We need a palletizing robot arm to sell to the firms that build packing lines for food and drink plants. They buy the arm, its stand and a carton gripper from us, and plug it all into our existing control cabinet (400 V three-phase, which stays as it is). Figure on 400 a year. It has to carry 240 kg at 3.2 m reach, plus 50 kg of the customer's own kit on the arm. I want the arm, stand and gripper to cost us no more than €35,000 to make.

The everyday job is cartons 400 x 380 x 270 mm high, taken three in a row, up to 60 kg a row. They come off a belt and go onto 1200 x 800 pallets that are 144 mm high, stacked to 1.8 m in all. Rows go down anywhere from 1.5 to 2.5 m from the robot's centre, on any side of it, lengthwise or crosswise, and always level. Aim for six rows a minute with a half turn between belt and pallet, each set down to within 1 mm of the same spot. Some customers will fit their own tool on an ISO 9409-1 flange with a 160 mm bolt circle, turn it 300° each way, and want to run a 45 mm bundle of lines to it.

Floor space is tight, so keep the stand within 1.4 m square, and the whole thing under 2.1 t so that an ordinary forklift can place it. Halls get hosed down: IP65 for the arm, 0 to 55 °C. There's 6 bar air on site. If power or air fails, or a cable gets cut, nothing may drop. Running into the end of travel at full speed and full load has to be survivable, as ISO 10218-1 asks, without scrapping a big part.

---

**What the arm must hold**

The 240 kg weigh 2,354 N. Stretched out, they load the shoulder with 2,354 × 2.85 m = 6,700 N m and the elbow with 2,354 × 1.506 m = 3,545 N m. With the arm's own weight I estimate 13,100 and 5,600 N m. These two figures settle most of the design.

**1. Five driven axes**

Cartons stay level, so the forearm needs no roll axis. A six-axis arm would carry one more motor and gear where the elbow has least to spare. Parallelogram rods could level the flange without a motor, but they add pivots that wear. A small motor at the wrist (A5) does it instead, and A6 turns the tool.

**2. Link lengths and height**

- The shoulder stands 350 mm off the turning axis. The link arm is 1,350 mm, the forearm 1,226, and the flange 280 mm further out. With the link arm at its lowest, 5° above level, the reach is 350 + 1,350 cos 5° + 1,226 + 280 = 3,201 mm. A forearm of 1,220 would miss 3.2 m by 5 mm; the 6 mm more add 14 N m at the elbow.
- The pedestal is 1,000 mm high and puts the shoulder at 1,675. From the floor, the last row couldn't pass 50 mm over its neighbour at 2.5 m: the wrist would be √(1,870² + 1,827²) = 2,614 mm from the shoulder, and the arm has 2,576. With a 1.5 m pedestal, the bottom layer at 2 m would need the link arm 5° below level.

**3. Balancing the shoulder**

A 36 N m motor through 236:1 at 80% gives about 6,790 N m, half of what the shoulder holds. Doubling the drive would cost more and heat up just by standing still. A hydropneumatic cylinder pulls on the link arm's heel instead. Bore 63 and rod 36 mm leave 2,099 mm², so 190 bar gives 40 kN. On a lever of 226 mm that is 9,000 N m, and the motor keeps 4,100. Leant back to −140° with the forearm level, the cylinder pulls the wrong way, and the motor holds about 5,600 + 5,950 − 5,770 = 5,780 N m.

**4. Drives**

| Axis | Motor | Ratio | Rated | What it must do |
|---|---|---|---|---|
| A1 | 36 N m | 199:1 | 4,900 N m | accelerate |
| A2 | 36 N m | 236:1 | 6,790 N m | hold 5,780 N m |
| A3 | 36 N m | 236:1 | 6,100 N m | hold 5,600 N m |
| A5 | 11 N m | 140:1 | 1,225 N m | hold 660 N m of payload, plus the wrist |
| A6 | 11 N m | 94:1 | 490 N m | accelerate |

- Two motor sizes serve five axes, which helps the price. The bought cycloidal reducers contain each joint's main bearings.
- Stretched out, the arm has an estimated inertia of 4,000 kg m² about A1. The 12,250 N m peak gives 3.1 rad/s², so 105°/s is reached in 0.6 s and a half turn takes about 2.3 s.
- A1 and A6 are hollow, with the motor beside the axis. Each has a spur stage ahead of its reducer, where play counts least: 0.16 mm at the A1 wheel's 135 mm radius, divided by 53, is 0.07 mm at 3.2 m.
- The A1 pinion passes 36 N m / 36 mm = 1,000 N over 24 mm of face. Its flanks see 450 MPa, and 650 at the drive's peak. Tempered 42CrMo4, finish-hobbed on a ground bore, bears 750 without hardening and tooth grinding, which saves money.

**5. Iron behind the elbow, aluminium ahead of it**

- Base, column and link arm are ductile iron. The link arm is a closed tube with 13 mm walls. At its waist it has about 600,000 mm³ of section modulus, so the shoulder drive's 17,500 N m peak plus the counterbalance's 9,000 makes only 44 MPa. A crash adds 31,100 from the buffer and 5,200 from the hot cylinder: 105 MPa, where ductile iron yields at about 250. It is sized for stiffness.
- Forearm and swing frame are A356. The elbow has 500 N m in reserve, and iron with the same walls would weigh 2.6 times as much.
- The column's cheek stands beside the turning axis. A cast haunch leads torque from the drum into the shoulder's barrel.
- The customer's 50 kg sit on a pad whose centre is 130 mm behind the elbow when the forearm is level, so they don't add to its load there.
- The pedestal is a welded plate box with 9.5 mm walls on a 1,240 mm floor plate. That keeps it to about 700 kg.

**6. Surviving the end of travel**

Rubber blocks would have to be far larger for this energy. Each stop on A1, A2, A3 and A5 is a steel tube that folds once under a polyurethane cap, and is then replaced. A1 brings ½ × 4,000 × 1.83² = 6,700 J, and its buffer takes 70 mm × 110 kN = 7,700 J. A1 turns ±185°, more than a fixed lug allows, so a cam on the column pushes a trailing dog through 20° each way. A6 has software limits only.

**7. Taking three cartons from above**

Side clamps need gaps between rows on the pallet, so the gripper uses vacuum. Forty cells of 54 mm at −0.4 bar pull 40 × 2,290 mm² × 0.04 = 3,660 N, against 590 N for a 60 kg row. No cell lies over a joint between cartons. A 1 mm restrictor in each cell keeps the vacuum up when cartons are missing: with two gone, up to 28 × 6.5 = 182 l/min leak in, and the ejector draws 220.

The ejector's valve is open without current, a non-return valve holds the vacuum briefly if the air fails, and release needs current. Every motor has a spring-applied brake.

**8. Cables and hoses**

The motor cables rise through a 112 mm bore in A1. Between a clamp on the pedestal's back wall and one on the column they hang free for 2.28 m, so 185° of turn twists them by 81° per metre. They are clamped on both sides of A1, A2, A3 and A5. The gripper's 60 mm vacuum hose loops outside the wrist, and the controller limits A6 to ±90° with this tool, enough to lay a row either way. Other tools take their lines through A6's 52 mm bore.

**Making it, at 400 a year**

- Five sand castings. Permanent moulds wouldn't pay at this number. Bearing faces and bores are milled, and a coaxial motor's seat is finished in the same set-up as its reducer's.
- Plates are laser or plasma cut. The pedestal's top is milled before welding, so a picked shim under each of the eight M24 foot bolts takes out the distortion.
- Shafts, tubes and most cylinder parts are turned. The gripper is aluminium, milled, turned, sawn and cut, with a foam mat.
- Bought: motors, reducers, buffers, accumulators, bearings, seals, connectors, clamps, ejector and valves.

**Assembly and service**

1. Weld and paint the pedestal; pick the shims.
2. Fit the A1 reducer and cable tube to the column, add the base with its trailing stop, and bolt both down.
3. Fit the A1 motor and the A2 drive, pin the counterbalance at the tail, then add the link arm and the heel pin. Fill the cylinder once both pins are in.
4. Add the forearm with its drive, then the complete wrist.
5. Fit the hose frame and lay the harness in open saddles; close caps, glands and covers.
6. Fill with oil, zero each axis with a dial gauge on its cartridge, and hang the gripper.

For service, clamp caps come off while their saddles stay put, and spent buffers unscrew.

**Check against the brief**

The model below doesn't yet have the air tank, the pressure switch, the self-shutting cells and the means of lowering the arm by hand that I ask for under dropping, nor the gripper's own stop for A6. All must be added before its release.

- 240 kg at full reach: to be tested. The elbow runs at 92% of a reducer rating that I scaled from the shoulder's unit, and the supplier must confirm it. A 4,900 N m unit would hold only about 190 kg stretched out.
- Reach 3.2 m: met, 3,201 mm.
- 50 kg on the arm: pad provided; to be tested together with the 240 kg. Stretched out, it adds 490 N × 1.215 m = 595 N m at the shoulder, whose motor then holds 4,700.
- Rows from 1.5 to 2.5 m, bottom layer to 1.8 m: met for reach and joint angles, and the link arm stays at least 10° above level. The vacuum hose's room close to the robot is to be tested.
- All sides, lengthwise and crosswise, always level: met, with A1 ±185°, A6 ±90°, and A5 levelling forearm slopes from −20° to 130°.
- 60 kg row: to be tested on real card. The gripper is 980 mm long, so the end cartons overhang it by 110 mm.
- Six rows a minute, and 1 mm: to be tested.
- Customer's tool: met for the 160 mm circle, ±350° and a 52 mm passage. How a 45 mm bundle stands 300° of twist is to be tested.
- Stand within 1.4 m: met, 1,240 mm.
- Under 2.1 t: met by estimate, 1,845 kg.
- IP65, 0 to 55 °C: to be tested.
- Nothing drops: missed if the air fails under an incomplete row, otherwise to be tested. With an end carton missing, twelve open restrictors let 12 × 6.5 = 78 l/min into a chamber of under 3 litres, and the other cartons fall within about two seconds. An air tank behind a non-return valve must keep the ejector running until the robot, warned by a pressure switch on an input of the cabinet, has set the row down. Still to be worked out are the tank's size, from the air that the ejector uses and the time that setting down takes, its place, and whether the cabinet has that input free. If a power cut stops the compressor too, the braked arm can't set the row down and it falls once the tank is empty, so the manual demands cell gates that stay locked until it is down. That still breaks the brief and stays open: the gripper needs cells that shut themselves when bare, and the arm a way to be lowered by hand while the vacuum lasts.
- End stops: to be tested. A1 has 1,000 J to spare. By estimate, A2 brings 4,800 J to a buffer for 50 mm × 110 kN = 5,500 J in front, and 1,000 J to one for 1,800 J behind. A3 brings up to 1,700 J to buffers for 24 mm × 75 kN = 1,800 J, which leaves only 6% in hand, and A5 510 J to one for 600 J. All these sums leave the rotors and the arm's weight to the brakes, and the test must show that those bite soon enough. Their delay must be worked out first; if it eats up the 6%, A3 needs longer buffers.
- 400 V cabinet and 6 bar air: to be tested. Motors and ejector are bought for them, but the cabinet must give each large motor 21 A, and 63 A for a second, read the resolver board over RS-485 and have an input free for the pressure switch.
- €35,000: not costed, which must be done from suppliers' quotes before release. Shared motors, sand castings, unground gears and the plate pedestal serve it.

Two more weak spots: nothing mechanical enforces the ±90° limit that protects the vacuum hose, so the gripper needs a stop of its own for A6; and the A2 motor's seat is held in line with its reducer only within a 0.1 mm zone, which the reducer's maker may want closer. His figure must be on the drawing before castings are machined.

design.py (build123d, millimetres) builds the pieces and their assembly, and ends with product, the parts list, where each made piece names the folder of its shop programs. Its other words: bodies: what moves as one, the first standing still; joins: how the copies of a body hold; joints: a tree, each at 0 in the pose drawn; stops: copies that meet at the end of a range; loops: pins that close a linkage; couples: gears, screws, belts and cables; followers: pushed along until they touch; cables: drawn only; order: each copy with the way it comes from, and how far; show: about six seconds of the product at work; stands: false if it is held, hung or bolted down; mounted: what a wall, door or bench holds; pushed: stays until it is moved on; carries: the load of its use; yearly: how many are made in a year; spec: the ratings, loads, sizes and flows of such a product; drives: what moves each axis; tools: tool points with their payload; unit: two parts of one bought reducer or screw; harnesses: wires and cables with their ends, holds and runs, cut to length; tolerances: datums, sizes and fits that matter, by piece. Part 1 of 6:

FILE: design.py
"""Five-axis palletizing robot for 240 kg and 3.2 m of reach, on a pedestal, with a vacuum gripper for cartons."""

import functools
import math
from bisect import bisect
from itertools import accumulate
from types import SimpleNamespace as Size

from build123d import *


# ---------------------------------------------------------------- axes
# Each link has its own frame: x outward along it, y to the robot's left, z up with the link level.
PEDESTAL_H = 1000
SHOULDER_X, SHOULDER_Z = 350, 675
LINK_L = 1350
FOREARM_L = 1226
WRIST_X, WRIST_Z = 280, -250
A1, A2, A3 = 55, -86, 119
A1_RANGE, A2_RANGE, A3_RANGE, A6_RANGE = (-185, 185), (-140, -5), (0, 155), (-350, 350)
SLOPE_RANGE = (-20, 130)  # forearm slopes that A5 levels out
GRIPPER_A6 = (-90, 90)

# ---------------------------------------------------------------- fits and threads
STOCK = 4  # on the machined faces of castings; where several of their faces meet, the pattern maker's wax fillets aren't drawn
DRAFT = math.tan(math.radians(2))
PLAY, REGISTER_PLAY = 0.04, 0.15  # off turned spigots, and off those that enter milled registers and place no gear
CASE_PLAY, PILOT_PLAY = 0.03, 0.02  # a reducer's case (h6) and its motor's pilot (j6) in their H7 seats: together they let an input gear shift by 0.025
DOWEL_PLAY = 0.1  # a carrier's dowel only clocks its link; the screws' friction carries the torque
LEAD = 1  # lead-in chamfer
EDGE_BREAK, CAST_RIM = 0.5, 1.5  # off cut edges that a hand or a cable meets, and what facing leaves of a cast chamfer
FINGER_RIM = 60  # openings with a shorter rim are screw holes
COAXIAL_BAND, SPUR_BAND = {"A2": 0.1, "A3": 0.06, "A5": 0.06}, 0.12  # position zones: of a motor's pilot in line with its reducer's register, and of both at a spur stage
REGISTER = 4  # depth of the recess that centres a reducer's carrier
SPIGOT = 16  # length of the spigot that centres its case
PILOT = 8  # length of a motor's pilot
THROAT_L = 10  # length of the datum bore over a hollow reducer
PITCH = {3: 0.5, 4: 0.7, 5: 0.8, 6: 1, 8: 1.25, 10: 1.5, 12: 1.75, 16: 2, 24: 3}
CLEAR = {3: 3.4, 4: 4.5, 5: 5.5, 6: 6.6, 8: 9, 10: 11, 12: 13.5, 16: 17.5, 24: 25}
FINE = 1.5  # pitch of ports and cylinder threads

# ---------------------------------------------------------------- drives
# Servomotors: z = 0 on the flange's face
LARGE_MOTOR = Size(square=192, corner=250, foot=16, length=270, pilot=180, circle=215, screw=12, shaft=38, shaft_l=80, key=(10, 8, 56),
                   end_screw=12, gap=108, stator=168, stack=120, journal=45, bearing=(85, 19), seal=(62, 8), brake=40, resolver=20, sockets=-1, plug=40)
SMALL_MOTOR = Size(square=126, corner=158, foot=12, length=235, pilot=110, circle=130, screw=8, shaft=24, shaft_l=50, key=(8, 7, 32),
                   end_screw=8, gap=66, stator=100, stack=110, journal=30, bearing=(62, 16), seal=(47, 7), brake=32, resolver=18, sockets=1, plug=23)

# Cycloidal reducers: z = 0 on the face of the case's flange, the output toward +z; "motor" is how far behind it the motor's flange lies.
# Screws: count, thread, circle, length. "plate" is the wall of the link that the carrier's screws pass, "ring" the steel under their heads on aluminium. All
R1 = Size(flange=440, thick=28, body=370, hub=316, front=64, back=45, race=18, planets=-38, pins=54, motor=149, tube=120, sleeve=160,
          case_screws=(20, 16, 410, 55), hub_screws=(18, 16, 270, 55), plate=32, ring=0, dowel=12, dowel_at=110, servo=LARGE_MOTOR, ratio=53)
R2 = Size(flange=400, thick=32, body=340, hub=286, front=104, back=30, race=20, planets=-26, pins=52, motor=105, tube=0, sleeve=58,
          case_screws=(24, 12, 372, 55), hub_screws=(18, 16, 236, 55), plate=32, ring=0, dowel=12, dowel_at=94, servo=LARGE_MOTOR, ratio=236)
R3 = Size(flange=325, thick=28, body=272, hub=224, front=54, back=99, race=13, planets=-95, pins=46, motor=148, tube=0, sleeve=58,
          case_screws=(24, 12, 299, 50), hub_screws=(15, 16, 156, 50), plate=27, ring=0, dowel=10, dowel_at=55, servo=LARGE_MOTOR, ratio=236)
R5 = Size(flange=222, thick=20, body=182, hub=142, front=46, back=53, race=10, planets=-49, pins=40, motor=98, tube=0, sleeve=38,
          case_screws=(16, 10, 203, 40), hub_screws=(9, 12, 112, 45), plate=23, ring=4.76, dowel=8, dowel_at=56, servo=SMALL_MOTOR, ratio=140)
R6 = Size(flange=222, thick=20, body=182, hub=146, front=46, back=50, race=8, planets=-43, pins=48, motor=142, tube=60, sleeve=95,
          case_screws=(12, 10, 203, 40), hub_screws=(9, 10, 122, 25), plate=10, ring=0, dowel=8, dowel_at=61, servo=SMALL_MOTOR, ratio=48)

# Spur stages ahead of the two hollow reducers; "hub" is the wheel's length behind its teeth, "bearing" the four-point bearing that it clamps
SPUR_1 = Size(module=3, pinion=24, wheel=90, width=24, hub=8, screws=(8, 6, 146, 45), seal=(140, 13), bearing=(200, 20), reducer=R1)
SPUR_6 = Size(module=2, pinion=42, wheel=82, width=18, hub=20, screws=(6, 6, 84, 50), seal=(80, 8), bearing=(130, 18), reducer=R6)
CLAMP_RING = (84, 138)  # under the A5 carrier's screws

# ---------------------------------------------------------------- base frame
FOOT_H, FOOT_R = 30, 50
FOOT_BOLT = (455, 62)  # along and across each diagonal; with FOOT_R they span the 830 square
DOWEL_AT, BASE_PIN, BASE_PIN_SHANK = 470, (20, 15), (12, 12)  # the locating pins are shut in under the feet
BASE_TOP, BASE_WALL = 220, 16
BASE_CONE = [(299, 8), (286, 100), (268, 186), (250, 200), (205, 212)]  # radius, height
LEG_ROWS, LEG_ROOM_ROWS = [(8, 430, 106), (192, 338, 91)], [(-20, 424, 92), (170, 331, 77)]  # height, reach, half width
LEG_WINDOW, SIDE_WINDOW = (116, 70, 122), (190, 74, 140)  # width, height, height of the middle
TOWER_X, TOWER_W, TOWER_H, TOWER_WALL = (170, 372), 290, 360, 10  # the connector housing at the rear
TOWER_CLEAR = 258  # radius that it leaves to the column
PANEL_OPENING, PANEL_Z = (230, 270), 195
LID_OPENING, LID_X = (56, 226), 316
TUNNEL = (224, 150)  # from the housing to its bulkhead

# ---------------------------------------------------------------- rotating column
DRUM_D, DRUM_Z, DECK_Z, DECK_T = 490, 280, 404, 21
NOTCH = (34, 44, 14)  # scallops between the screw bosses: width, height, depth
DRUM_SCREWS = (350, (175, 190))  # they shut two spare fixing threads at the rear: height, angles
MOTOR_1_ANGLE = 135
PAD_REACH, PAD_W, PAD_Z = 305, 216, 384  # the A1 motor's pad, which also carries the hose frame
BARREL_D, SEAT_2_Y = 450, -190
CHEEK_Y, CHEEK_WALL = -136, 16
CHEEK_ROWS = [  # x, z0, z1, y0, y1
    (-536, 606, 668, -152, -122), (-522, 556, 696, -164, -114), (-470, 500, 716, -172, -106), (-350, 440, 722, -174, -100),
    (-230, 394, 728, -175, -96), (-100, 378, 738, -176, -93), (40, 376, 752, -176, -92), (170, 380, 776, -176, -92),
    (270, 402, 800, -176, -92), (360, 440, 800, -176, -93), (450, 500, 800, -174, -96)]
CHEEK_WINDOWS = [(-260, 570, 130), (-20, 540, 150)]  # core openings on the left side: x, z, diameter
TAIL = (-482, 650)  # the counterbalance's rear pivot
TAIL_D, TAIL_Y, TAIL_BACK_Y, PIN_CORE = 96, -242, -102, 32
GUSSET_X, GUSSET_T = 90, 26
# An oval haunch under the A2 motor leads the A1 torque from the drum into the barrel. It clears the connector housing and the motor's milled face
HAUNCH_Y = -124  # its side in the cheek
HAUNCH_ROWS = [(110, 40, 350, 390), (240, 20, 380, 440), (310, -64, 406, 436), (400, -104, 464, 482)]  # x, y of its free side, z0, z1

# ---------------------------------------------------------------- link arm
LINK_ROWS = [  # x, y0, y1, half width, fullness
    (-208, -326, -296, 26, 3), (-190, -334, -288, 88, 3.5), (-130, -342, -280, 164, 4), (0, -362, -264, 208, 4), (140, -418, -226, 192, 3.2),
    (280, -436, -176, 160, 2.7), (420, -436, -152, 146, 2.6), (600, -426, -150, 134, 2.6), (780, -406, -148, 127, 2.6),
    (960, -378, -138, 128, 2.6), (1150, -330, -114, 140, 2.8), (1350, -276, -78, 154, 3.4), (1440, -246, -76, 126, 3.4),
    (1488, -208, -82, 70, 3), (1504, -166, -100, 22, 2.6)]
LINK_WALL = 13
LINK_WAIST = {140: 20, 280: 26, 420: 10}  # off the rear edge at these rows, which pass the counterbalance's manifold with the A2 buffer pressed
SCOOP_D = 290
FOOT_CORE, HEAD_CORE, TIP_CORE = 110, 80, 66  # cored openings behind the carriers
HEEL, HEEL_D, HEEL_Y = (14, 235), 116, -364  # the counterbalance's pin: x, z
LINK_COVER_D, LINK_COVER_Y, LINK_MOUTH_D = 240, -222, 204
LINK_PAD = ((296, -225, 126), (-1, 6, 12), 70)  # on the rear edge, for a holder of the tool's hoses: middle of its face, normal, diameter

# ---------------------------------------------------------------- forearm
FOREARM_ROWS = [  # x, y0, y1, z0, z1, fullness
    (10, -20, 88, -124, 128, 6), (150, -24, 94, -118, 142, 7), (300, -54, 112, -102, 146, 8), (560, -94, 80, -90, 132, 8),
    (830, -134, 26, -86, 120, 8), (1086, -168, -42, -92, 110, 7), (1226, -182, -72, -106, 106, 5), (1286, -181, -78, -88, 88, 5),
    (1321, -176, -84, -48, 48, 4), (1332, -166, -94, -14, 14, 3)]
FOREARM_WALL = 15
SIDE_RIB_ROWS = [(290, 96, 109, 8), (380, 90, 113, 20), (560, 66, 87, 22), (830, 12, 33, 22), (960, -22, 0, 18), (1040, -46, -34, 8)]  # along its left side: x, y0, y1, half height
SEAT_3_Y, ELBOW_D = -35, 300  # the barrel tapers from the reducer to this size at the motor
FIN_ROWS = [(30, -110, 170, -20, 84), (150, -70, 92, -18, 78), (236, -52, 40, -16, 62)]  # the pad for a supplementary load: radius, back, front, y0, y1
FIN_ANGLE = 122
FOREARM_COVER_D, FOREARM_COVER_Y, FOREARM_MOUTH_D = 176, -186, 144
CORE_HOLE = (340, -70, 80)  # x, its face, diameter
HOLDERS = [(560, -104), (1016, -170)]  # pads of the hose holders: x, face

# ---------------------------------------------------------------- wrist
SEAT_5_Y = -38
BOWL_ROWS = [(-178, 113, 113, 2), (-150, 115, 140, 2.1), (-118, 117, 180, 2.5), (-80, 119, 202, 2.9), (-58, 120, 205, 3), (-46, 116, 201, 3)]  # z, radius, reach to the left, fullness there
BOWL_WALL, BOWL_FLOOR = 12, 40  # the floor keeps the oil from the case's screws
NECK_ROWS = [(0, -28, 52, -102, 102, 4), (70, -29, 53, -134, 84, 4), (140, -31, 55, -162, 26, 4), (205, -32, 56, -170, -54, 4)]
NECK_WINDOW = (118, -92, 56)  # x, z, diameter
FLANGE_D, FLANGE_T = 200, 26  # tool flange to ISO 9409-1-160-11-M12
FLANGE_CIRCLE, FLANGE_SCREW, FLANGE_PIN, FLANGE_BORE, FLANGE_BORE_H = 160, 12, 12, 100, 8
VENT_AT = (112, 42)  # the A5 gear's vent: angle from +x toward +z, and y

# ---------------------------------------------------------------- end stops, zeroing and lifting
# One degree past each end of a range, a flat lug meets a buffer on a cast abutment. A polyurethane cap takes a touch, and in a crash the steel tube
# under it folds at an even force; that buffer is then renewed. Stretched out with 240 kg at full speed, A1 brings 6700 J to a buffer for 7700, A2 4800 to 5500 in front
# and 1000 to 1800 behind, A3 up to 1700 to 1800, and A5 510 to a buffer for 600. The brakes take the rotors and the arm's weight
OVERRUN, BUFFER_FOOT, BUFFER_CAP = 1, 4, 5
LARGE_BUFFER = Size(name="Large", d=60, wall=3, h=110, stroke=70, kn=110, stud=12, stud_l=22)
SHOULDER_BUFFER = Size(name="Shoulder", d=60, wall=3, h=82, stroke=50, kn=110, stud=12, stud_l=22)
ELBOW_BUFFER = Size(name="Elbow", d=50, wall=2.5, h=45, stroke=24, kn=75, stud=10, stud_l=20)
SMALL_BUFFER = Size(name="Small", d=50, wall=1.2, h=45, stroke=24, kn=25, stud=10, stud_l=20)
# A1 turns more than once round, so its cam trails a dog, which rides on a greased ring, from one buffer to the other; the reducer's case keeps the ring on its seat
DOG_ANGLE, DOG_R, DOG_W, DOG_H, CAM_ANGLE = 90, (228, 335), 50, 55, 14  # the last: between the middles of cam and dog as they touch
DOG_TRAVEL = A1_RANGE[1] + OVERRUN + CAM_ANGLE - 180
STOP_T, RING_Z, RING_BORE, RING_D, RING_OFFSET, CAM_R = 12.7, 208, 334, 440, 30, (186, 224, 250)
RING_LOBE = [(200, 88), (DOG_R[1] + 12, DOG_W / 2 + 12)]  # carries the dog and its weld all round: radius and half width of root and tip
# Each stop: its two buffers, their radius and place along the axis, half the lug's width, and the lug's angles as it meets the two
STOP_1 = Size(buffers=(LARGE_BUFFER, LARGE_BUFFER), radius=288, level=254, half=DOG_W / 2, angles=(DOG_ANGLE - DOG_TRAVEL, DOG_ANGLE + DOG_TRAVEL))
STOP_2 = Size(buffers=(SHOULDER_BUFFER, ELBOW_BUFFER), radius=283, level=-128, half=36, angles=(-A2_RANGE[1] - OVERRUN, OVERRUN - A2_RANGE[0]))
STOP_3 = Size(buffers=(ELBOW_BUFFER, ELBOW_BUFFER), radius=196, level=-70, half=25, angles=(180 + A3_RANGE[0] - OVERRUN, 180 + A3_RANGE[1] + OVERRUN))
STOP_5 = Size(buffers=(SMALL_BUFFER, SMALL_BUFFER), radius=144, level=0, half=22, angles=(180 - SLOPE_RANGE[1] - OVERRUN, 180 - SLOPE_RANGE[0] + OVERRUN))
ABUTMENT_1 = [(-88, -56, 10, 62, 14), (36, -38, 54, 44, 8)]  # they lean out from two of the base's legs. About the buffer: height, inner and outer side, depth, corner
# The A3 abutments are buttressed behind. Rows about the buffer: height toward the link arm, inner and outer side, depth
ABUTMENT_3_FRONT = [(-50, -24, 28, 145), (27, -24, 28, 52)]
ABUTMENT_3_REAR = [(-150, -90, -50, 90), (-90, -90, 28, 90), (-36, -90, 28, 90), (-35, -32, 28, 90), (-27, -24, 28, 90), (27, -24, 28, 52)]
LUG_2, LUG_3, LUG_5 = (240, 320, -85), (169, 219, -42), (122, 165, 22)  # inner and outer radius, y of the top
# A dial gauge on a cartridge pushes its pin onto the notch pin of the next link; the lowest reading, to 0.01, marks the axis's zeroing angle
ZERO_A1, ZERO_A2, ZERO_A3, ZERO_A6 = 0, -90, 130, 15  # A5 is zeroed level
GAUGE_THREAD, GAUGE_PIN, GAUGE_HEAD, GAUGE_REACH, LONG_REACH = 10, 4, 20, 46, 86
NOTCH_D, NOTCH_L, NOTCH_GAP = 12, 14, 3  # the gap is under the drawn-back gauge pin
EAR_1, EAR_3 = (40, 298, 338), 36  # on the connector housing: angle, radius of its face, height; on the elbow: thickness
GAUGE_BAR_W, GAUGE_BAR_T, GAUGE_BAR_R, GAUGE_BAR_Z = 30, 25, 124, -152  # carries the A6 cartridge: its section, its seat's radius, its screws' height
GAUGE_PAD, GAUGE_DOWEL = (36, 48), (5, 24, 10)  # it lies on a milled pad, and on two dowels that are reamed through both: diameter, length, depth in the pad
LIFTING_THREAD = (16, 30)  # three on the column take swivel rings, for the whole robot; links are lifted by their joints' screw holes

# ---------------------------------------------------------------- counterbalance
# Nitrogen at 110 bar, then oil to 125 bar with the link arm upright. Lowered to -5 it pulls 40 kN at 190 bar and gives 9000 N m; 63 kN at 300 bar when fast and hot.
# A bursting disc opens at 350 bar. The piston has 48 of travel left at -5; a crash at full speed takes 39 of them, and the A2 buffer is solid at 45.
# The room behind the piston breathes through a filter in the cap, and the piston rides on a guide ring.
BALANCER_Y = -266
BORE_D, BARREL_OD, ROD_D = 63, 80, 36
PIN_D, PIN_L, PIN_SEAT, PIN_HEAD = 40, 110, 76, (47, 8)
PIN_SCREW, PIN_PULLER = (16, 32), (12, 20)  # threads in its tip and its head: size, depth
PIN_SPACER, PIN_WASHER = 10, 6
EYE_T, EYE_NECK, EYE_SHOULDER, BEARING_D, BEARING_W = 42, 48, 73, 80, 28  # for a sealed spherical roller bearing of series 22208
CIRCLIP = (83.5, 2.65, 2.5)  # groove to DIN 472: diameter, width; the ring's thickness
REAR_EYE, ROD_EYE = (124, 66), (112, 70)  # diameter, length of the neck from the middle
STUD_D, STUD_L, CAP_STUD_L = 24, 28, 24
CAP_D, CAP_T, CAP_THREAD, COLLAR_T = 88, 16, 76, 10  # the cap screws over the barrel
BREATHER = (8, 1, 7)  # its thread, pitch and length
BARREL_Z, BARREL_L, BARREL_THREAD, BARREL_THREAD_L = REAR_EYE[1] + CAP_T, 376, 68, 18
PISTON_L, PISTON_RIM, ROD_L = 28, 24, 414  # the rod between its shoulders
PISTON_GAP, GUIDE_Z, GUIDE_RING, PISTON_SEAL_Z = 0.12, 3, (2.5, 5.6), 12  # the guide ring's groove to ISO 10766: depth, width
PISTON_NOSE, ROD_GROOVE_Z = (44, 14), 4  # the nose reaches over the rod's O-ring
BACKUP_T, BACKED_W, BONDED_T = 1.4, 5.5, 1.5  # a back-up ring, the groove that it shares with its O-ring, and a port's bonded seal
MANIFOLD_T, MANIFOLD_HUB, MANIFOLD_W, MANIFOLD_BORE = 40, 96, 44, 66
MANIFOLD_X = (-178, 146)  # its upper and lower end
MANIFOLD_RELIEF, RELIEF_RAMP = (69, 11, 27), 60  # keeps the O-ring clear of the galleries: diameter, from, to; a ramp leads it out again
GLAND_NOSE, GLAND_THREAD, GLAND_NUT = 12, 60, (90, 13)
WIPER_D, WIPER_W = 44, 4
PORT_D, GAUGE_AT, FILLING_AT = 18, 84, -90
ACCUMULATOR_X = (-156, 124)  # the lower one sits nearer and passes over the connector housing
ACCUMULATOR_D, ACCUMULATOR_L, ACCUMULATOR_NECK = 136, 166, 44

# ---------------------------------------------------------------- pedestal
PEDESTAL_W, TOP_W, FLOOR_W, FLOOR_OPENING = 1040, 1080, 1240, 860
TOP_T, TOP_PLATE, WALL_T, FLOOR_T = 29, 31.75, 9.53, 19.05  # the top is milled flat as a loose plate
# No machine here takes the welded pedestal, so a solid shim under each foot bolt is picked to bring all eight into one plane within 0.1
SHIM = (25, 90, 1)
TOP_Z, TRUNK_WELL = PEDESTAL_H - SHIM[2], 400  # the harness hangs through an opening under the base
WALL_H = TOP_Z - TOP_T - FLOOR_T
RIB_H, RIB_Y = 200, 312  # between the bolts of each foot
HOSE_PORT = (-320, 440, 96)  # x, z, diameter
WALL_CLAMP, HAND_HOLE = (-42, 420), (-230, 440, 240, 280)  # in the back wall, for the harness: x and height over the floor plate, then width and height
ANCHOR_AT, JACK_AT = (575, 400), 575  # the jacking threads level the pedestal for grouting

# ---------------------------------------------------------------- sheet pieces, clamps, electrics
SHEET_T, COVER_T, COVER_GAP = 3.04, 4.76, 0.3
GASKET_T, SQUEEZED, SLEEVE_D = 6, 4, 10  # foam on cast faces; the screws clamp steel sleeves, which set the squeeze
GLAND_M, GLAND_L, GLAND_GRIP = 63, 20, 18  # cable glands: thread, its length, and where the insert grips
ENTRY, ENTRY_SCREWS = (96, 96, 8), 76  # flange of the trunk's gland, which is screwed on from the panel's side
LUG_T, EARTH_NUT_H, LUG_NUT_H = 1, 6.8, 4  # ring terminals, the nut that the first lies on, and the one that holds each. Paint is masked under all that bonds
LUG_SEATS = (EARTH_NUT_H, EARTH_NUT_H + LUG_T + LUG_NUT_H)
PANEL, LID = (276, 318), (100, 276)
MOTOR_SOCKET, DATA_SOCKET, SIGNAL_SOCKET, AIR_INLET, EARTH_STUD = (-70, 66), (-80, -60), (-80, -108), (-25, -108), (-25, -60)  # on the panel
RATING_PLATE, RATING_AT = (90, 118, 0.91), (316, 290)
HOOD, INSERT_H, CONTACT_PITCH = (44, 120, 76), 12, (10, 8)  # size 24 B rectangular connector
FEEDTHROUGH, EARTH_STUD_BACK = (-16, 20), -24  # how far the round sockets reach behind and before the panel's face; the earth stud takes two terminals behind it
BOARD, BOARD_AT, BOARD_HOLES, BOARD_T, STANDOFF_H = (100, 140), (52, 56), (90, 130), 1.6, 10
SHIELD, SHIELD_T, SHIELD_AT, SHIELD_HOLES = (18, 140, 56), 1.52, (-12, 56), [(-10, -55), (-10, 55)]  # between motor leads and board: foot, length, depth
CLAMP_WALL, CLAMP_W, CLAMP_LUG, CLAMP_REACH = 7, 26, 20, 22
CLAMP_EAR, CLAMP_SCREW = 8, (5, 16)  # a cap's thickness under its screws, which stand as far from the bore
TRUNK_D, ARM_D, WRIST_D, BRANCH_D, HOSE_D = 40, 30, 23, 19, 72  # what the clamps close on
POST_D, SHORT_POST, LONG_POST = 22, 50, 115
FRAME_T, MAST_T = 12.7, 3.04
FRAME_OUTLINE = [(-110, PAD_Z), (60, PAD_Z), (62, 440), (215, 578), (430, 578), (446, 470), (600, 470), (740, 500), (733, 523), (699, 546), (680, 512), (600, 496),
                 (580, 540), (484, 540), (484, 570), (552, 586), (550, 612), (490, 630), (440, 657), (300, 630), (200, 630), (50, 756), (0, 782), (-105, 782)]
FRAME_WINDOW = [(-10, 450), (150, 610), (-10, 745)]
HOSE_CLAMPS = [(20, 822, -14), (548, 660, -18), (748, 566, -34)]  # the hose's middle and its slope
HOSE_STRAP = (456, 690, -18)  # likewise, where a strap ties it to the frame
MAST_OUTLINE = [(-112, 425), (25, 425), (-12, 730), (-5, 880), (-84, 880), (-142, 560)]
MAST_FLANGE, MAST_POSTS = 38, [(-55, 470), (-62, 740)]
JUNCTION_AT, JUNCTION = (505, 504), (90, 56, 44)
EJECTOR = (130, 56, 60)

# ---------------------------------------------------------------- gripper; z runs down from the tool flange
# 40 cells at -0.4 bar pull 3660 N, for a full row of cartons of up to 70 kg; the 240 kg are the rating of the flange.
# Each sucks through a restrictor that passes 6.5 l/min when it is bare, so the vacuum stands with two of the three cartons missing
ADAPTER_H, ADAPTER_T, ADAPTER_NECK, ADAPTER_CIRCLE, PASSAGE_D = 44, 14, 126, 96, 52
ADAPTER_PLATE, BRIDGE, DRIVER_HOLE = (210, 210, 7.94), (610, 230, 12.7), 20
RAIL, RAIL_Y, RAIL_SCREWS = (610, 40, 64), 95, (-280, -144, 144, 280)
HANGER_SCREWS, RAIL_DOWEL, RAIL_DOWEL_X = (-252, -180, 180, 252), 8, 216  # they hang the chamber with its rails under the bridge
CHAMBER, CHAMBER_RIM, CHAMBER_DEPTH = (980, 360, 25.4), 30, 10
RIM_SCREW, RIM_GROOVE, RIM_CORD = 11, (22, 4.763, 2.8), 4  # from the edge; the groove also has width and depth
SPIGOT_RING, SPIGOT_GROOVE, SPIGOT_FOOT = (52, 2.4), (3.175, 1.8), 8
SOLE_T, MAT_T = 3.04, 15
SUCTION_GRID, SUCTION_PITCH, ORIFICE_D, CELL_D = (12, 4), (72, 72), 1, 54
SPIGOT_X, VACUUM_HOSE_D, CUFF = -430, 60, (51, 62, 28)  # the cuffs stretch 1 mm over their spigots
HOSE_LOOP = [("swing frame", (-240, 255, 215), (0.3, 0.9, 0.2)), ("swing frame", (-255, 450, 260), (-0.5, 0.8, 0.15)), ("swing frame", (-425, 555, 265), (-1, 0.1, -0.1)),
             ("flange", (-610, 480, 215), (-0.6, -0.7, -0.3)), ("flange", (-615, 220, 145), (0.5, -0.85, -0.1))]  # point and way
CHECK_VALVE = (46, 24)  # shut in under the spigot: it keeps the vacuum in the chamber if the hose comes off or the air fails
CARTON = (400, 380, 270)
FILTER_BOX = (150, 60, 45)


# ================================================================ features
def section(x, y0, y1, z0, z1, above, below, mid):
    """The outline across X at x: y0 to y1 wide at height mid, z0 to z1 high. Fullness 2 is an ellipse, 6 nearly square. Both halves lean in from mid."""
    y, half, halves = (y0 + y1) / 2, (y1 - y0) / 2, []
    for high, power in ((z1 - mid, above), (z0 - mid, below)):
        lean = min(DRAFT * abs(high), 0.6 * half)
        turns = [k * math.pi / 400 for k in range(401)]
        rise = [abs(math.sin(t)) ** (2 / power) if 0 < k < 400 else 0 for k, t in enumerate(turns)]
        fine = [Vector(x, y + (half - lean * r) * math.copysign(abs(math.cos(t)) ** (2 / power), math.cos(t)), mid + high * r) for t, r in zip(turns, rise)]
        run = [0, *accumulate((b - a).length for a, b in zip(fine, fine[1:]))]
        spots = [(bisect(run, s := run[-1] * k / 12) - 1, s) for k in range(1, 12)]
        points = [fine[0], *(fine[i] + (fine[i + 1] - fine[i]) * ((s - run[i]) / (run[i + 1] - run[i])) for i, s in spots), fine[-1]]
        ways = [Vector(0, -lean, way * high).normalized() * (run[-1] / 12) for way in (1, -1)]
        halves.append(Edge.make_spline(points, ways, parameters=list(range(13)), scale=False))
    return Wire(halves)


def even(rows):
    """Rows at even steps, on curves that pass through the given ones and never overshoot them."""
    steps = [math.hypot(b[0] - a[0], max(abs(v - u) for u, v in zip(a[1:5], b[1:5]))) for a, b in zip(rows, rows[1:])]
    rates = [[(v - u) / h for u, v in zip(a, b)] for a, b, h in zip(rows, rows[1:], steps)]
    slopes = [rates[0], *([2 * p * q / (p + q) if p * q > 0 else 0 for p, q in zip(a, b)] for a, b in zip(rates, rates[1:])), rates[-1]]
    out, count = [], min(max(round(sum(steps) / 30), 8), 40)
    for i in range(count):
        s, k = i * sum(steps) / (count - 1), 0
        while k < len(steps) - 1 and s > steps[k]:
            s, k = s - steps[k], k + 1
        t, h = s / steps[k], steps[k]
        out.append([(1 + 2 * t) * (1 - t) ** 2 * a + t * (1 - t) ** 2 * h * p + t * t * (3 - 2 * t) * b + t * t * (t - 1) * h * q
                    for a, b, p, q in zip(rows[k], rows[k + 1], slopes[k], slopes[k + 1])])
    return out


def skin(rows, wall=0, at=Plane.XY):
    """A smooth solid along X through rows (x, y0, y1, z0, z1, fullness above, fullness below, mid); with a wall, the room inside it."""
    inner = [(x, y0 + wall, y1 - wall, z0 + wall, z1 - wall, *rest) for x, y0, y1, z0, z1, *rest in rows]
    return Solid.make_loft([at * section(*row) for row in even(inner)])


def polar(radius, angle):
    return radius * math.cos(math.radians(angle)), radius * math.sin(math.radians(angle))


def ring_of(count, circle, start=0):
    return [polar(circle / 2, start + 360 * k / count) for k in range(count)]


def corners(w, h):
    return [(-w / 2, -h / 2), (w / 2, -h / 2), (w / 2, h / 2), (-w / 2, h / 2)]


def upward(x, y, z):
    return Plane((x, y, z), (1, 0, 0), (0, 0, 1))


def downward(x, y, z):
    return Plane((x, y, z), (1, 0, 0), (0, 0, -1))


def rightward(x, y, z):
    """A plane that faces the robot's right; its x and y are the link's x and z."""
    return Plane((x, y, z), (1, 0, 0), (0, -1, 0))


def leftward(x, y, z):
    return Plane((x, y, z), (1, 0, 0), (0, 1, 0))


def shifted(plane, x=0, y=0, z=0, turn=0):
    return Plane(plane.location * Pos(x, y, z) * Rot(0, 0, turn))


def flipped(plane, z=0):
    """The plane z further out, facing back."""
    return Plane(plane.location * Pos(0, 0, z) * Rot(180, 0, 0))


def turned(profile, at=Plane.XY, mode=Mode.ADD):
    """Revolves an outline of (radius, z) points about the plane's normal."""
    with BuildSketch(Plane(at.origin, at.x_dir, -at.y_dir)) as half:
        Polygon(*profile, align=None)
    revolve(half.sketch, Axis(at.origin, at.z_dir), mode=mode)


def disc(d, z0, z1, at=Plane.XY, mode=Mode.ADD, bore=0):
    turned([(bore / 2, z0), (d / 2, z0), (d / 2, z1), (bore / 2, z1)], at, mode)


def cast_rim(r):
    """The chamfer at a round face's rim, from the top of the stock down; the face mill runs out on it and leaves no square edge."""
    return [(r - CAST_RIM - STOCK, STOCK), (r, -CAST_RIM)]


def boss(d, height, at, stock=STOCK, mode=Mode.ADD, rim=False):
    """A drafted round boss that rises to the plane, with its machining stock."""
    top = cast_rim(d / 2) if rim else [(d / 2 - stock * DRAFT, stock)]
    turned([(0, -height), (d / 2 + height * DRAFT, -height), *top[::-1], (0, stock)], shifted(at, turn=90), mode)


def slab(w, h, r, z0, z1, at=Plane.XY, mode=Mode.ADD):
    with BuildSketch(at.offset(z0)) as outline:
        RectangleRounded(w, h, r) if r else Rectangle(w, h)
    extrude(outline.sketch, z1 - z0, mode=mode)


def tapered(levels, at=Plane.XY, mode=Mode.ADD):
    """A ruled loft through rounded rectangles (z, x0, x1, y0, y1, radius)."""
    faces = []
    for z, x0, x1, y0, y1, r in levels:
        with BuildSketch(shifted(at, (x0 + x1) / 2, (y0 + y1) / 2, z)) as level:
            RectangleRounded(x1 - x0, y1 - y0, r)
        faces.append(level.sketch.face())
    loft(faces, ruled=True, mode=mode)


def blend(radius):
    """Fillets the corners where the last feature meets the rest of a casting."""
    fillet(edges(Select.NEW), radius)


def pad(w, h, r, height, at):
    """An oblong pad that rises to the plane, with its machining stock and a cast rim."""
    levels = (-height, 0), (-CAST_RIM, 0), (STOCK, CAST_RIM + STOCK)
    tapered([(z, inset - w / 2, w / 2 - inset, inset - h / 2, h / 2 - inset, r - inset) for z, inset in levels], at)


def break_edges(openings=True):
    """Chamfers a flat piece on both sides: its outline, and the openings that take a finger."""
    sides = faces().sort_by(Axis.Z)
    rims = [wire for side in (sides[0], sides[-1]) for wire in (side.wires() if openings else [side.outer_wire()]) if wire.length > FINGER_RIM]
    chamfer([edge for wire in rims for edge in wire.edges()], EDGE_BREAK)


def broken(r, z0, z1):
    """The rim of a turned collar, with both edges broken."""
    return [(r - EDGE_BREAK, z0), (r, z0 + EDGE_BREAK), (r, z1 - EDGE_BREAK), (r - EDGE_BREAK, z1)]


def facing(name, at, d, cast=0, above=STOCK):
    """A round face milled down to the plane; cast: the opening that is in its middle already."""
    return Size(name=name, at=at, d=d, depth=0, cast=cast, above=above, in_line=False)


def seat(name, at, d, depth, cast=0, in_line=False):
    """A fitted bore with a lead-in, sunk from the plane; in_line: it passes its wall, and is finished from behind with the register that it must lie true to."""
    return Size(name=name, at=at, d=d, depth=depth, cast=cast, above=0, in_line=in_line)


def drilled(name, at, points, d, depth, through=True, sink=0):
    return Size(name=name, kind="drill", at=at, points=points, d=d, depth=depth, drill=d, drill_depth=depth, through=through, sink=sink)


def tapped(name, at, points, d, depth, through=0, pitch=0, sink=0):
    """Tapped holes; through: the wall that the tap drill passes; sink: the chamfer at the mouth of one that stays open."""
    pitch = pitch or PITCH[d]
    return Size(name=name, kind="tap", at=at, points=points, d=d, depth=depth, pitch=pitch, drill=round(d - pitch + 0.01, 1),
                drill_depth=through or depth + 3 * pitch, through=bool(through), sink=sink)


def reamed(name, at, points, d, depth, through=True):
    return Size(name=name, kind="ream", at=at, points=points, d=d, depth=depth, drill=d - (0.2 if d < 13 else 0.5), drill_depth=depth, through=through, sink=0)


def machine(cuts=(), holes=()):
    """Takes faces, seats and holes out of the part that is being built."""
    for cut in cuts:
        r = cut.d / 2
        if cut.depth:
            turned([(0, -cut.depth), (r, -cut.depth), (r, -LEAD), (r + LEAD + 0.2, 0.2), (0, 0.2)], cut.at, Mode.SUBTRACT)
        else:
            disc(cut.d, 0, cut.above + 1, cut.at, Mode.SUBTRACT)
    tools = []
    for hole in holes:
        r, core, end = hole.d / 2, hole.drill / 2, -hole.drill_depth - hole.through
        wall = [(r, -hole.depth), (core, -hole.depth), (core, end)] if hole.drill_depth > hole.depth else [(r, end)] + [(core, end)] * (core < r)
        mouth = [(r + hole.sink + 1, 1), (r, -hole.sink)] if hole.sink else [(r, 1)]
        with BuildPart(mode=Mode.PRIVATE) as tool:
            turned([(0, 1), *mouth, *wall, (0, end - 0.6 * core)])
        tools += [tool.part.moved(hole.at.location * Pos(x, y)) for x, y in hole.points]
    if tools:
        add(tools, mode=Mode.SUBTRACT)


# ================================================================ what every joint asks of its two castings
def centres(spur):
    return spur.module * (spur.pinion + spur.wheel) / 2


def room_d(reducer):
    return reducer.body - 6


def case_points(reducer):
    count, _, circle, _ = reducer.case_screws
    return ring_of(count, circle, 180 / count)


def hub_points(reducer):
    count, _, circle, _ = reducer.hub_screws
    return ring_of(count, circle, 180 / count)


def dowel_point(reducer):
    return [(reducer.dowel_at, 0)]


def dowel_holes(reducer):
    """The dowel's hole in the link and in the carrier. The A1 case covers its carrier's back, so that dowel is pressed into the base frame, down to a floor."""
    tight, free = reducer.dowel, reducer.dowel + DOWEL_PLAY
    return Size(link=tight, depth=1.5 * tight, carrier=free) if reducer is R1 else Size(link=free, depth=reducer.plate, carrier=tight)


def motor_points(motor):
    return ring_of(4, motor.circle, 45)


def case_seat(axis, reducer, at, face_d):
    """Face, register and screw ring for a reducer's case."""
    _, screw, _, length = reducer.case_screws
    return ([facing(f"{axis} case face", at, face_d, room_d(reducer)), seat(f"{axis} case register", at, reducer.body, SPIGOT + 2, room_d(reducer))],
            [tapped(f"{axis} case screws", at, case_points(reducer), screw, length - reducer.thick + 4)])


def shaft_hole(reducer):
    """The cored opening under a motor."""
    pilot = reducer.servo.pilot
    return pilot - 2 * STOCK if not reducer.tube else pilot * 0.6 if pilot > 150 else pilot - 14


def motor_seat(axis, reducer, at, face_d):
    """Face, pilot bore and four screws for a servomotor's flange (IEC 60072 FF215 and FF130)."""
    motor, cast, coaxial = reducer.servo, shaft_hole(reducer), not reducer.tube
    return ([facing(f"{axis} motor face", at, face_d, cast), seat(f"{axis} motor pilot", at, motor.pilot, (MOTOR_WALL if coaxial else PILOT) + 1, cast, coaxial)],
            [tapped(f"{axis} motor screws", at, motor_points(motor), motor.screw, 1.5 * motor.screw + 4)])


def seal_seat(axis, spur, at, face_d):
    """Face and seat for a cable tube's seal. The throat behind it is finished with the case's register, and the motor's pilot is measured from it."""
    cast = spur.reducer.tube + 6
    return [facing(f"{axis} seal face", at, face_d, cast), seat(f"{axis} seal seat", at, *spur.seal, cast),
            seat(f"{axis} datum bore", at.offset(-spur.seal[1]), cast + STOCK, THROAT_L, cast)], []


def carrier_seat(axis, reducer, at, opening):
    """Face, register, screw ring and dowel for a reducer's carrier, and the face behind for the screws' heads."""
    _, screw, circle, _ = reducer.hub_screws
    floor, dowel = at.offset(-REGISTER), dowel_holes(reducer)
    return ([facing(f"{axis} carrier face", at, reducer.hub + 30, opening), seat(f"{axis} carrier register", at, reducer.hub, REGISTER, opening),
             facing(f"{axis} screw face", flipped(floor, -reducer.plate), circle + 2.5 * screw, opening)],
            [drilled(f"{axis} carrier screws", floor, hub_points(reducer), CLEAR[screw], reducer.plate),
             reamed(f"{axis} dowel", floor, dowel_point(reducer), dowel.link, dowel.depth, through=dowel.depth == reducer.plate)])


def buffer_planes(at, stop):
    """The faces of a stop's two abutments: x outward from the axis, z toward the lug."""
    return [Plane(at.location * Rot(0, 0, angle) * Pos(stop.radius, side * (stop.half + buffer.h)) * Rot(side * 90, 0, 0))
            for angle, buffer, side in zip(stop.angles, stop.buffers, (-1, 1))]


def abutment(at, buffer, depth, root, lean, thin=0, rim=2):
    """A wedge behind a buffer: it reaches root toward the axis; over its depth its outer side leans in, and each flank by thin."""
    r = buffer.d / 2 + rim
    tapered([(-depth, -root, r - lean, thin - r, r - thin, 12), (0, -root, r, -r, r, 12)], at)


def buffer_holes(planes, stop):
    return [tapped("Buffer stud", at, [(0, 0)], buffer.stud, buffer.stud_l + 3) for at, buffer in zip(planes, stop.buffers)]


def gauge_hole(at, wall):
    return tapped("Zeroing cartridge", at, [(0, 0)], GAUGE_THREAD, 15, through=wall)


def notch_hole(at):
    return reamed("Notch pin", at, [(0, 0)], NOTCH_D, NOTCH_L, through=False)


def radial(at, radius, angle):
    """A plane that faces away from the normal of another."""
    return Plane(at.location * Rot(0, 0, angle) * Plane.YZ.offset(radius).location)


def pads(name, planes, d, screw):
    """Small faced bosses with one tapped hole each."""
    return [facing(name, at, d + 6) for at in planes], [tapped(name, at, [(0, 0)], screw, 2 * screw + 2) for at in planes]


def oil_ports(axis, at, points, wall):
    return [], [tapped(f"{axis} oil ports", at, points, 12, 15, through=wall, pitch=FINE)]


def gathered(*groups):
    return [cut for cuts, _ in groups for cut in cuts], [hole for _, holes in groups for hole in holes]


# ================================================================ base frame
DIAGONALS = [shifted(Plane.XY, turn=45 + 90 * k) for k in range(4)]
FOOT_POINTS = [(FOOT_BOLT[0], -FOOT_BOLT[1]), FOOT_BOLT]
FOOT_END, FOOT_HALF, FOOT_ROOT = FOOT_BOLT[0] + FOOT_R, FOOT_BOLT[1] + FOOT_R, 230
BASE_FACE = upward(0, 0, BASE_TOP)
BASE_CEILING = BASE_TOP - REGISTER - R1.plate
PANEL_FACE = Plane((TOWER_X[1], 0, PANEL_Z), (0, 1, 0), (1, 0, 0))
PANEL_POINTS = [(x, y) for x in (-126, 126) for y in (-146, 0, 146)]
LID_FACE = upward(LID_X, 0, TOWER_H)
LID_POINTS = corners(76, 252)
BULKHEAD = Plane((190, 0, 110), (0, 1, 0), (1, 0, 0))  # shuts the connector housing off from the open base; the harness passes it in a gland
BASE_EARTH, ENTRY_POINTS = shifted(BULKHEAD, 80, -30, 14), corners(ENTRY_SCREWS, ENTRY_SCREWS)
BUFFERS_1, GAUGE_1 = buffer_planes(upward(0, 0, STOP_1.level), STOP_1), radial(upward(0, 0, EAR_1[2]), EAR_1[1], EAR_1[0])
BASE_CUTS, BASE_HOLES = carrier_seat("A1", R1, BASE_FACE, R1.tube - 8)
FOOT_CUTS = [facing("Bolt seat", shifted(at, x, y, FOOT_H - 2), 52, above=2) for x, y in FOOT_POINTS for at in DIAGONALS]
BASE_HOLES += [*(drilled("Foot bolts", flipped(at), FOOT_POINTS, CLEAR[24], FOOT_H) for at in DIAGONALS),
               *(reamed("Locating pin", flipped(at), [(DOWEL_AT, 0)], BASE_PIN[0], BASE_PIN[1], through=False) for at in DIAGONALS[::2]),
               tapped("Panel screws", PANEL_FACE, PANEL_POINTS, 6, 11), tapped("Lid screws", LID_FACE, LID_POINTS, 6, 11),
               tapped("Trunk gland screws", BULKHEAD, ENTRY_POINTS, 6, TOWER_WALL, through=TOWER_WALL), tapped("Earth screw", BASE_EARTH, [(0, 0)], 6, 14),
               *buffer_holes(BUFFERS_1, STOP_1), gauge_hole(GAUGE_1, EAR_1[1] - TOWER_CLEAR)]


def leg_block(rows, corner, edge):
    """A leg or the room in it, with its outer corners and its top edge rounded."""
    (z0, reach, half), (z1, top_reach, top_half) = rows
    with BuildPart() as leg:
        with BuildSketch(Plane.XZ):
            Polygon((130, z0), (reach, z0), (top_reach, z1), (130, z1), align=None)
        extrude(amount=half, both=True)
        with BuildSketch(Plane.YZ):
            Polygon((-half, z0), (half, z0), (top_half, z1), (-top_half, z1), align=None)
        extrude(amount=reach, mode=Mode.INTERSECT)
        fillet(leg.faces().sort_by(Axis.X)[-1].edges().filter_by(Axis.Y, reverse=True), corner)
        fillet(leg.edges().group_by(Axis.Z)[-1], edge)
    return leg.part


@functools.cache
def base_outside():
    with BuildPart() as leg:
        tapered([(-STOCK, 70, FOOT_END, -FOOT_HALF, FOOT_HALF, FOOT_R), (FOOT_H, 71, FOOT_END - 1, 1 - FOOT_HALF, FOOT_HALF - 1, FOOT_R - 1)])
        add(leg_block(LEG_ROWS, 32, 22))
        blend(5)
        split(bisect_by=Plane.YZ.offset(FOOT_ROOT))
    with BuildPart() as base:
        turned([(0, BASE_CONE[0][1]), *BASE_CONE, (0, BASE_CONE[-1][1])])
        fillet(base.edges().filter_by(GeomType.CIRCLE).sort_by(Axis.Z)[1:], 24)
        boss(R1.hub + 24, 12, BASE_FACE)
        blend(6)
        add([leg.part.moved(at.location) for at in DIAGONALS])
        with BuildPart():
            slab(TOWER_X[1] - TOWER_X[0], TOWER_W, 8, 12, TOWER_H, upward(sum(TOWER_X) / 2, 0, 0))
            slab(90, 30, 8, -46, 0, shifted(GAUGE_1, -30))
            blend(4)
            disc(2 * TOWER_CLEAR, 150, TOWER_H, mode=Mode.SUBTRACT)
        for at, out in zip(BUFFERS_1, (1, -1)):
            tapered([(z, *sorted((out * near, out * far)), -depth, 0, r) for z, near, far, depth, r in ABUTMENT_1], Plane(at.origin, at.z_dir.cross(Vector(0, 0, 1)), (0, 0, 1)))
            blend(6)
    return base.part


@functools.cache
def base_room():
    ceiling, hollow = BASE_CEILING - STOCK, leg_block(LEG_ROOM_ROWS, 14, 8)
    with BuildPart() as room:
        turned([(0, -20), (BASE_CONE[0][0] - BASE_WALL, -20), *((r - BASE_WALL, z) for r, z in BASE_CONE[:2]), (254, ceiling - 8), (246, ceiling), (0, ceiling)])
        throat = R1.tube / 2 - 4  # bell-mouthed for the harness
        turned([(0, ceiling - 1), (throat + 19, ceiling - 1), (throat + 5, ceiling + 13), (throat, ceiling + 27), (throat, BASE_TOP + 20), (0, BASE_TOP + 20)])
        for at in DIAGONALS:
            add(hollow.moved(at.location))
            slab(*LEG_WINDOW[:2], 16, 280, 410, Plane((0, 0, LEG_WINDOW[2]), at.y_dir, at.x_dir))
        for way in (90, 180, 270):
            slab(*SIDE_WINDOW[:2], 16, 200, 310, Plane((0, 0, SIDE_WINDOW[2]), polar(1, way + 90), polar(1, way)))
        tunnel = shifted(BULKHEAD, 0, -13)
        slab(TUNNEL[0] + 2 * TOWER_WALL, 240, 0, -TOWER_WALL, 120, tunnel, Mode.SUBTRACT)
        slab(*TUNNEL, 12, 0, 130, tunnel)
        disc(GLAND_M + 2, -20, 10, BULKHEAD)
        boss(18, 16, BASE_EARTH, stock=0, mode=Mode.SUBTRACT)
        front, back = TOWER_CLEAR + TOWER_WALL, TOWER_X[1] - 2 * TOWER_WALL
        slab(back - front, TOWER_W - 2 * TOWER_WALL, 8, 12 + TOWER_WALL, TOWER_H - 22, upward((front + back) / 2, 0, 0))
        slab(*PANEL_OPENING, 12, -40, 20, PANEL_FACE)
        slab(*LID_OPENING, 12, -40, 20, LID_FACE)
    return room.part


def make_base_frame():
    with BuildPart() as base:
        add(base_outside())
        add(base_room(), mode=Mode.SUBTRACT)
        split(bisect_by=Plane.XY)
        disc(RING_D + 6, RING_Z, BASE_TOP + STOCK, mode=Mode.SUBTRACT, bore=RING_BORE)
        machine(BASE_CUTS + FOOT_CUTS, BASE_HOLES)
    return base.part


# ================================================================ rotating column
SEAT_1 = downward(0, 0, DRUM_Z)
MOTOR_1_WAY = shifted(Plane.XY, turn=MOTOR_1_ANGLE)
MOTOR_1 = shifted(MOTOR_1_WAY, centres(SPUR_1), 0, DRUM_Z + R1.motor)
SEAL_1 = downward(0, 0, DECK_Z - DECK_T)
SEAT_2 = rightward(SHOULDER_X, SEAT_2_Y, SHOULDER_Z)
MOTOR_2 = flipped(SEAT_2, -R2.motor)
TAIL_FACE = rightward(TAIL[0], TAIL_Y, TAIL[1])
TAIL_BACK = leftward(TAIL[0], TAIL_BACK_Y, TAIL[1])
CHEEK_PADS = [leftward(-40, MOTOR_2.origin.Y, 690), leftward(172, MOTOR_2.origin.Y, 690)]  # for the harness clamps
CHIN_PAD = downward(345, CHEEK_Y, 424)  # likewise, under the shoulder
FRAME_FACE = Plane((*polar(PAD_REACH, MOTOR_1_ANGLE), 0), MOTOR_1_WAY.y_dir, MOTOR_1_WAY.x_dir)
FRAME_POINTS = [(x, PAD_Z + 20) for x in (-80, -40, 0, 40)]
MOTOR_WALL = 36  # the motors' screw holes end well short of the oil
OIL_1, OIL_2, OIL_3, OIL_5, OIL_6 = [(0, 0)], [(0, -135), (0, 135)], [(-107, 0), (107, 0)], [(0, -76), (0, 76)], [(0, 0)]
FILLER_1 = upward(40, 150, DECK_Z + 4)
SHOULDER = rightward(SHOULDER_X, STOP_2.level, SHOULDER_Z)
BUFFERS_2, NOTCH_2 = buffer_planes(SHOULDER, STOP_2), radial(SHOULDER, LUG_2[1] - LONG_REACH - NOTCH_GAP, -ZERO_A2)

NOTCH_1 = radial(upward(0, 0, EAR_1[2]), EAR_1[1] - GAUGE_REACH - NOTCH_GAP, EAR_1[0] + ZERO_A1 - 180)
DRUM_SCREW_FACES = [radial(upward(0, 0, DRUM_SCREWS[0]), DRUM_D / 2, angle) for angle in DRUM_SCREWS[1]]
LIFTING_FACES = [upward(-300, CHEEK_Y, 730), upward(0, 208, DECK_Z), radial(SHOULDER, BARREL_D / 2 + 1.5, 55)]
COLUMN_CUTS, COLUMN_HOLES = gathered(
    case_seat("A1", R1, SEAT_1, DRUM_D + 14), motor_seat("A1", R1, MOTOR_1, LARGE_MOTOR.corner + 10),
    seal_seat("A1", SPUR_1, SEAL_1, SPUR_1.seal[0] + 26), ([facing("A1 filler", FILLER_1, 36)], []),
    oil_ports("A1", FILLER_1, OIL_1, DECK_T + 4),
    case_seat("A2", R2, SEAT_2, BARREL_D + 6), motor_seat("A2", R2, MOTOR_2, BARREL_D + 6), oil_ports("A2", MOTOR_2, OIL_2, MOTOR_WALL),
    pads("Harness clamp", CHEEK_PADS[:1], 30, 8),
    ([], [tapped("Harness clamp", CHEEK_PADS[1], [(0, 0)], 8, 18)]),
    ([facing("Tail face", TAIL_FACE, TAIL_D + 6), seat("Tail pin seat", TAIL_FACE, PIN_D, PIN_SEAT, PIN_CORE), facing("Tail washer seat", TAIL_BACK, PIN_HEAD[0] + 14)], []))
COLUMN_HOLES += [tapped("Hose frame screws", FRAME_FACE, FRAME_POINTS, 10, 20), tapped("Harness clamp", CHIN_PAD, [(0, 0)], 8, 18), *buffer_holes(BUFFERS_2, STOP_2),
                 notch_hole(NOTCH_1), notch_hole(NOTCH_2), *(tapped("Lifting ring", at, [(0, 0)], *LIFTING_THREAD) for at in LIFTING_FACES),
                 *(tapped("Spare fixing", at, [(0, 0)], 6, 19) for at in DRUM_SCREW_FACES)]


def cheek(rows, wall=0):
    return skin([(x, z0, z1, -y1, -y0, 6, 6, -CHEEK_Y) for x, z0, z1, y0, y1 in rows], wall, rightward(0, 0, 0))


@functools.cache
def column_outside():
    right, left, r = CHEEK_Y - SEAT_2_Y, MOTOR_2.origin.Y - CHEEK_Y, BARREL_D / 2
    with BuildPart() as drum:
        disc(DRUM_D, DRUM_Z - STOCK, DECK_Z)
        fillet(drum.edges().sort_by(Axis.Z)[-1], 14)
        with BuildSketch(*(Plane((*polar(DRUM_D / 2 - NOTCH[2], a), DRUM_Z), polar(1, a + 90), polar(1, a)) for a in range(0, 360, 360 // R1.case_screws[0]))):
            SlotOverall(2 * NOTCH[1], NOTCH[0], rotation=90)
        extrude(amount=2 * NOTCH[2], mode=Mode.SUBTRACT)
        chamfer(drum.faces().sort_by(Axis.Z)[0].edges(), STOCK + CAST_RIM)
        pad(PAD_REACH - 70, PAD_W, 16, MOTOR_1.origin.Z - PAD_Z, shifted(MOTOR_1_WAY, (PAD_REACH + 70) / 2, z=MOTOR_1.origin.Z))
        blend(8)
        boss(30, 10, FILLER_1, rim=True)
        blend(2)
        for x, y, z0, z1 in HAUNCH_ROWS:
            with BuildSketch(Plane((x, (HAUNCH_Y + y) / 2, (z0 + z1) / 2), (0, -1, 0), (1, 0, 0))):
                Ellipse((y - HAUNCH_Y) / 2, (z1 - z0) / 2)
        loft()
        blend(8)
    with BuildPart() as column:
        add(cheek(CHEEK_ROWS))
        turned([(0, STOCK), (r - 1, STOCK), (r + 2, -right), (r, -R2.motor - STOCK), (0, -R2.motor - STOCK)], SEAT_2)
        blend(6)
        add(drum.part)
        blend(4)
        with BuildSketch(Plane.YZ.offset(GUSSET_X)):
            Polygon((CHEEK_Y, DECK_Z - 8), (190, DECK_Z - 8), (190, DECK_Z + 12), (10, DECK_Z + 110), (CHEEK_Y, DECK_Z + 300), align=None)
        extrude(amount=GUSSET_T / 2, both=True)
        blend(5)
        boss(TAIL_D, CHEEK_Y - TAIL_Y, TAIL_FACE, rim=True)
        blend(10)
        boss(PIN_HEAD[0] + 8, 24, TAIL_BACK, rim=True)
        blend(3)
        abutment(BUFFERS_2[0], SHOULDER_BUFFER, 84, 220, 74, 16, rim=8)
        blend(6)
        abutment(BUFFERS_2[1], ELBOW_BUFFER, 110, 80, 0, rim=14)
        boss(40, 20, LIFTING_FACES[0], stock=0)
        blend(3)
        boss(30, left - 10, CHEEK_PADS[0], rim=True)
        blend(4)
        boss(24, 50, CHIN_PAD, stock=0)
        blend(4)
        for at, rim in ((SEAT_2, r - 0.5), (MOTOR_2, r + 0.5)):
            turned([*cast_rim(rim), (rim, STOCK + 1)], at, Mode.SUBTRACT)
    return column.part


@functools.cache
def column_room():
    with BuildPart() as room:
        add(cheek(CHEEK_ROWS[2:10], CHEEK_WALL))
        disc(BARREL_D - 20, -120, 10, SEAT_2, Mode.SUBTRACT)
        disc(TAIL_D - 16, -140, 0, TAIL_FACE, Mode.SUBTRACT)
        disc(PIN_CORE, -150, 20, TAIL_FACE)
        slab(900, 400, 0, 0, DECK_Z + 16, mode=Mode.SUBTRACT)
        disc(40, -40, 0, CHEEK_PADS[0], Mode.SUBTRACT)
        disc(36, -42, 0, BUFFERS_2[1], Mode.SUBTRACT)
        disc(40, -48, 0, LIFTING_FACES[0], Mode.SUBTRACT)
        for x, z, d in CHEEK_WINDOWS:
            disc(d, 4, 70, leftward(x, CHEEK_Y, z))
        roof = DRUM_Z - SEAL_1.origin.Z
        turned([(0, 20), (room_d(R1) / 2, 20), (room_d(R1) / 2, roof + 6), (room_d(R1) / 2 - 8, roof - 2), (SPUR_1.seal[0] / 2 + 12, roof - 2),
                (SPUR_1.seal[0] / 2 + 10, roof + STOCK), (R1.tube / 2 + 3, roof + STOCK), (R1.tube / 2 + 3, roof - 50), (0, roof - 50)], SEAT_1)
        hole = shaft_hole(R1) / 2  # the pinion's pocket is stepped, and leaves 14 of iron over the case screw below it
        turned([(0, 20), (hole, 20), (hole, -88), (hole - 26, -93), (15, -93), (15, -105), (0, -105)], MOTOR_1)
        gear_room(R2, SEAT_2)
    return room.part


def gear_room(reducer, at):
    """The cored room for a coaxial reducer, and the hole for its motor's shaft."""
    r, hole, floor = room_d(reducer) / 2, shaft_hole(reducer) / 2, MOTOR_WALL - reducer.motor
    turned([(0, 20), (r, 20), (r, floor + 8), (r - 4, floor), (hole, floor), (hole, -reducer.motor - 20), (0, -reducer.motor - 20)], at)


def make_rotating_column():
    with BuildPart() as column:
        add(column_outside())
        add(column_room(), mode=Mode.SUBTRACT)
        machine(COLUMN_CUTS, COLUMN_HOLES)
    return column.part


# ================================================================ link arm
FOOT_FACE = leftward(0, SEAT_2_Y - R2.front + REGISTER, 0)
HEAD_FACE = leftward(LINK_L, SEAT_3_Y - R3.front + REGISTER, 0)
FOOT_BACK, HEAD_BACK = flipped(FOOT_FACE, -REGISTER - R2.plate), flipped(HEAD_FACE, -REGISTER - R3.plate)
HEEL_FACE = leftward(HEEL[0], FOOT_FACE.origin.Y, HEEL[1])
HEEL_BACK = rightward(HEEL[0], HEEL_Y, HEEL[1])
LINK_COVER = rightward(LINK_L, LINK_COVER_Y, 0)
LINK_COVER_POINTS = ring_of(6, LINK_COVER_D - 16, 30)
LINK_PAD_FACE = Plane(LINK_PAD[0], z_dir=LINK_PAD[1])
FOOT_CLAMP, LINK_EARTH = shifted(FOOT_BACK, 66, 44), shifted(FOOT_BACK, 44, -66)
LINK_CUTS, LINK_HOLES = gathered(
    carrier_seat("A2", R2, FOOT_FACE, FOOT_CORE), carrier_seat("A3", R3, HEAD_FACE, HEAD_CORE),
    ([facing("Heel face", HEEL_FACE, 86), seat("Heel pin seat", HEEL_FACE, PIN_D, HEEL_FACE.origin.Y - HEEL_Y + STOCK + 1, PIN_CORE),
      facing("Pin head seat", HEEL_BACK, PIN_HEAD[0] + 6), seat("Heel pin mouth", HEEL_BACK, PIN_D, 2, PIN_CORE), facing("Cover seat", LINK_COVER, LINK_COVER_D + 4, LINK_MOUTH_D)],
     [tapped("Cover screws", LINK_COVER, LINK_COVER_POINTS, 6, 14), tapped("Harness clamp", FOOT_CLAMP, [(0, 0)], 8, 18), tapped("Earth screw", LINK_EARTH, [(0, 0)], 6, 14)]))
GAUGE_2, NOTCH_3 = radial(rightward(0, STOP_2.level, 0), LUG_2[1], 0), leftward(LINK_L - STOP_3.radius, LUG_3[2], 0)
LINK_HOLES += [gauge_hole(GAUGE_2, LUG_2[1] - LUG_2[0]), notch_hole(NOTCH_3), tapped("Hose holder", LINK_PAD_FACE, [(0, 0)], 8, 10, sink=EDGE_BREAK),
               drilled("Back of the A2 dowel hole", FOOT_BACK, dowel_point(R2), R2.dowel, 1, through=False, sink=EDGE_BREAK)]


def link_skin(rows, wall=0):
    return skin([(x, y0, y1, -half, half - LINK_WAIST.get(x, 0), n, n, 0) for x, y0, y1, half, n in rows], wall)
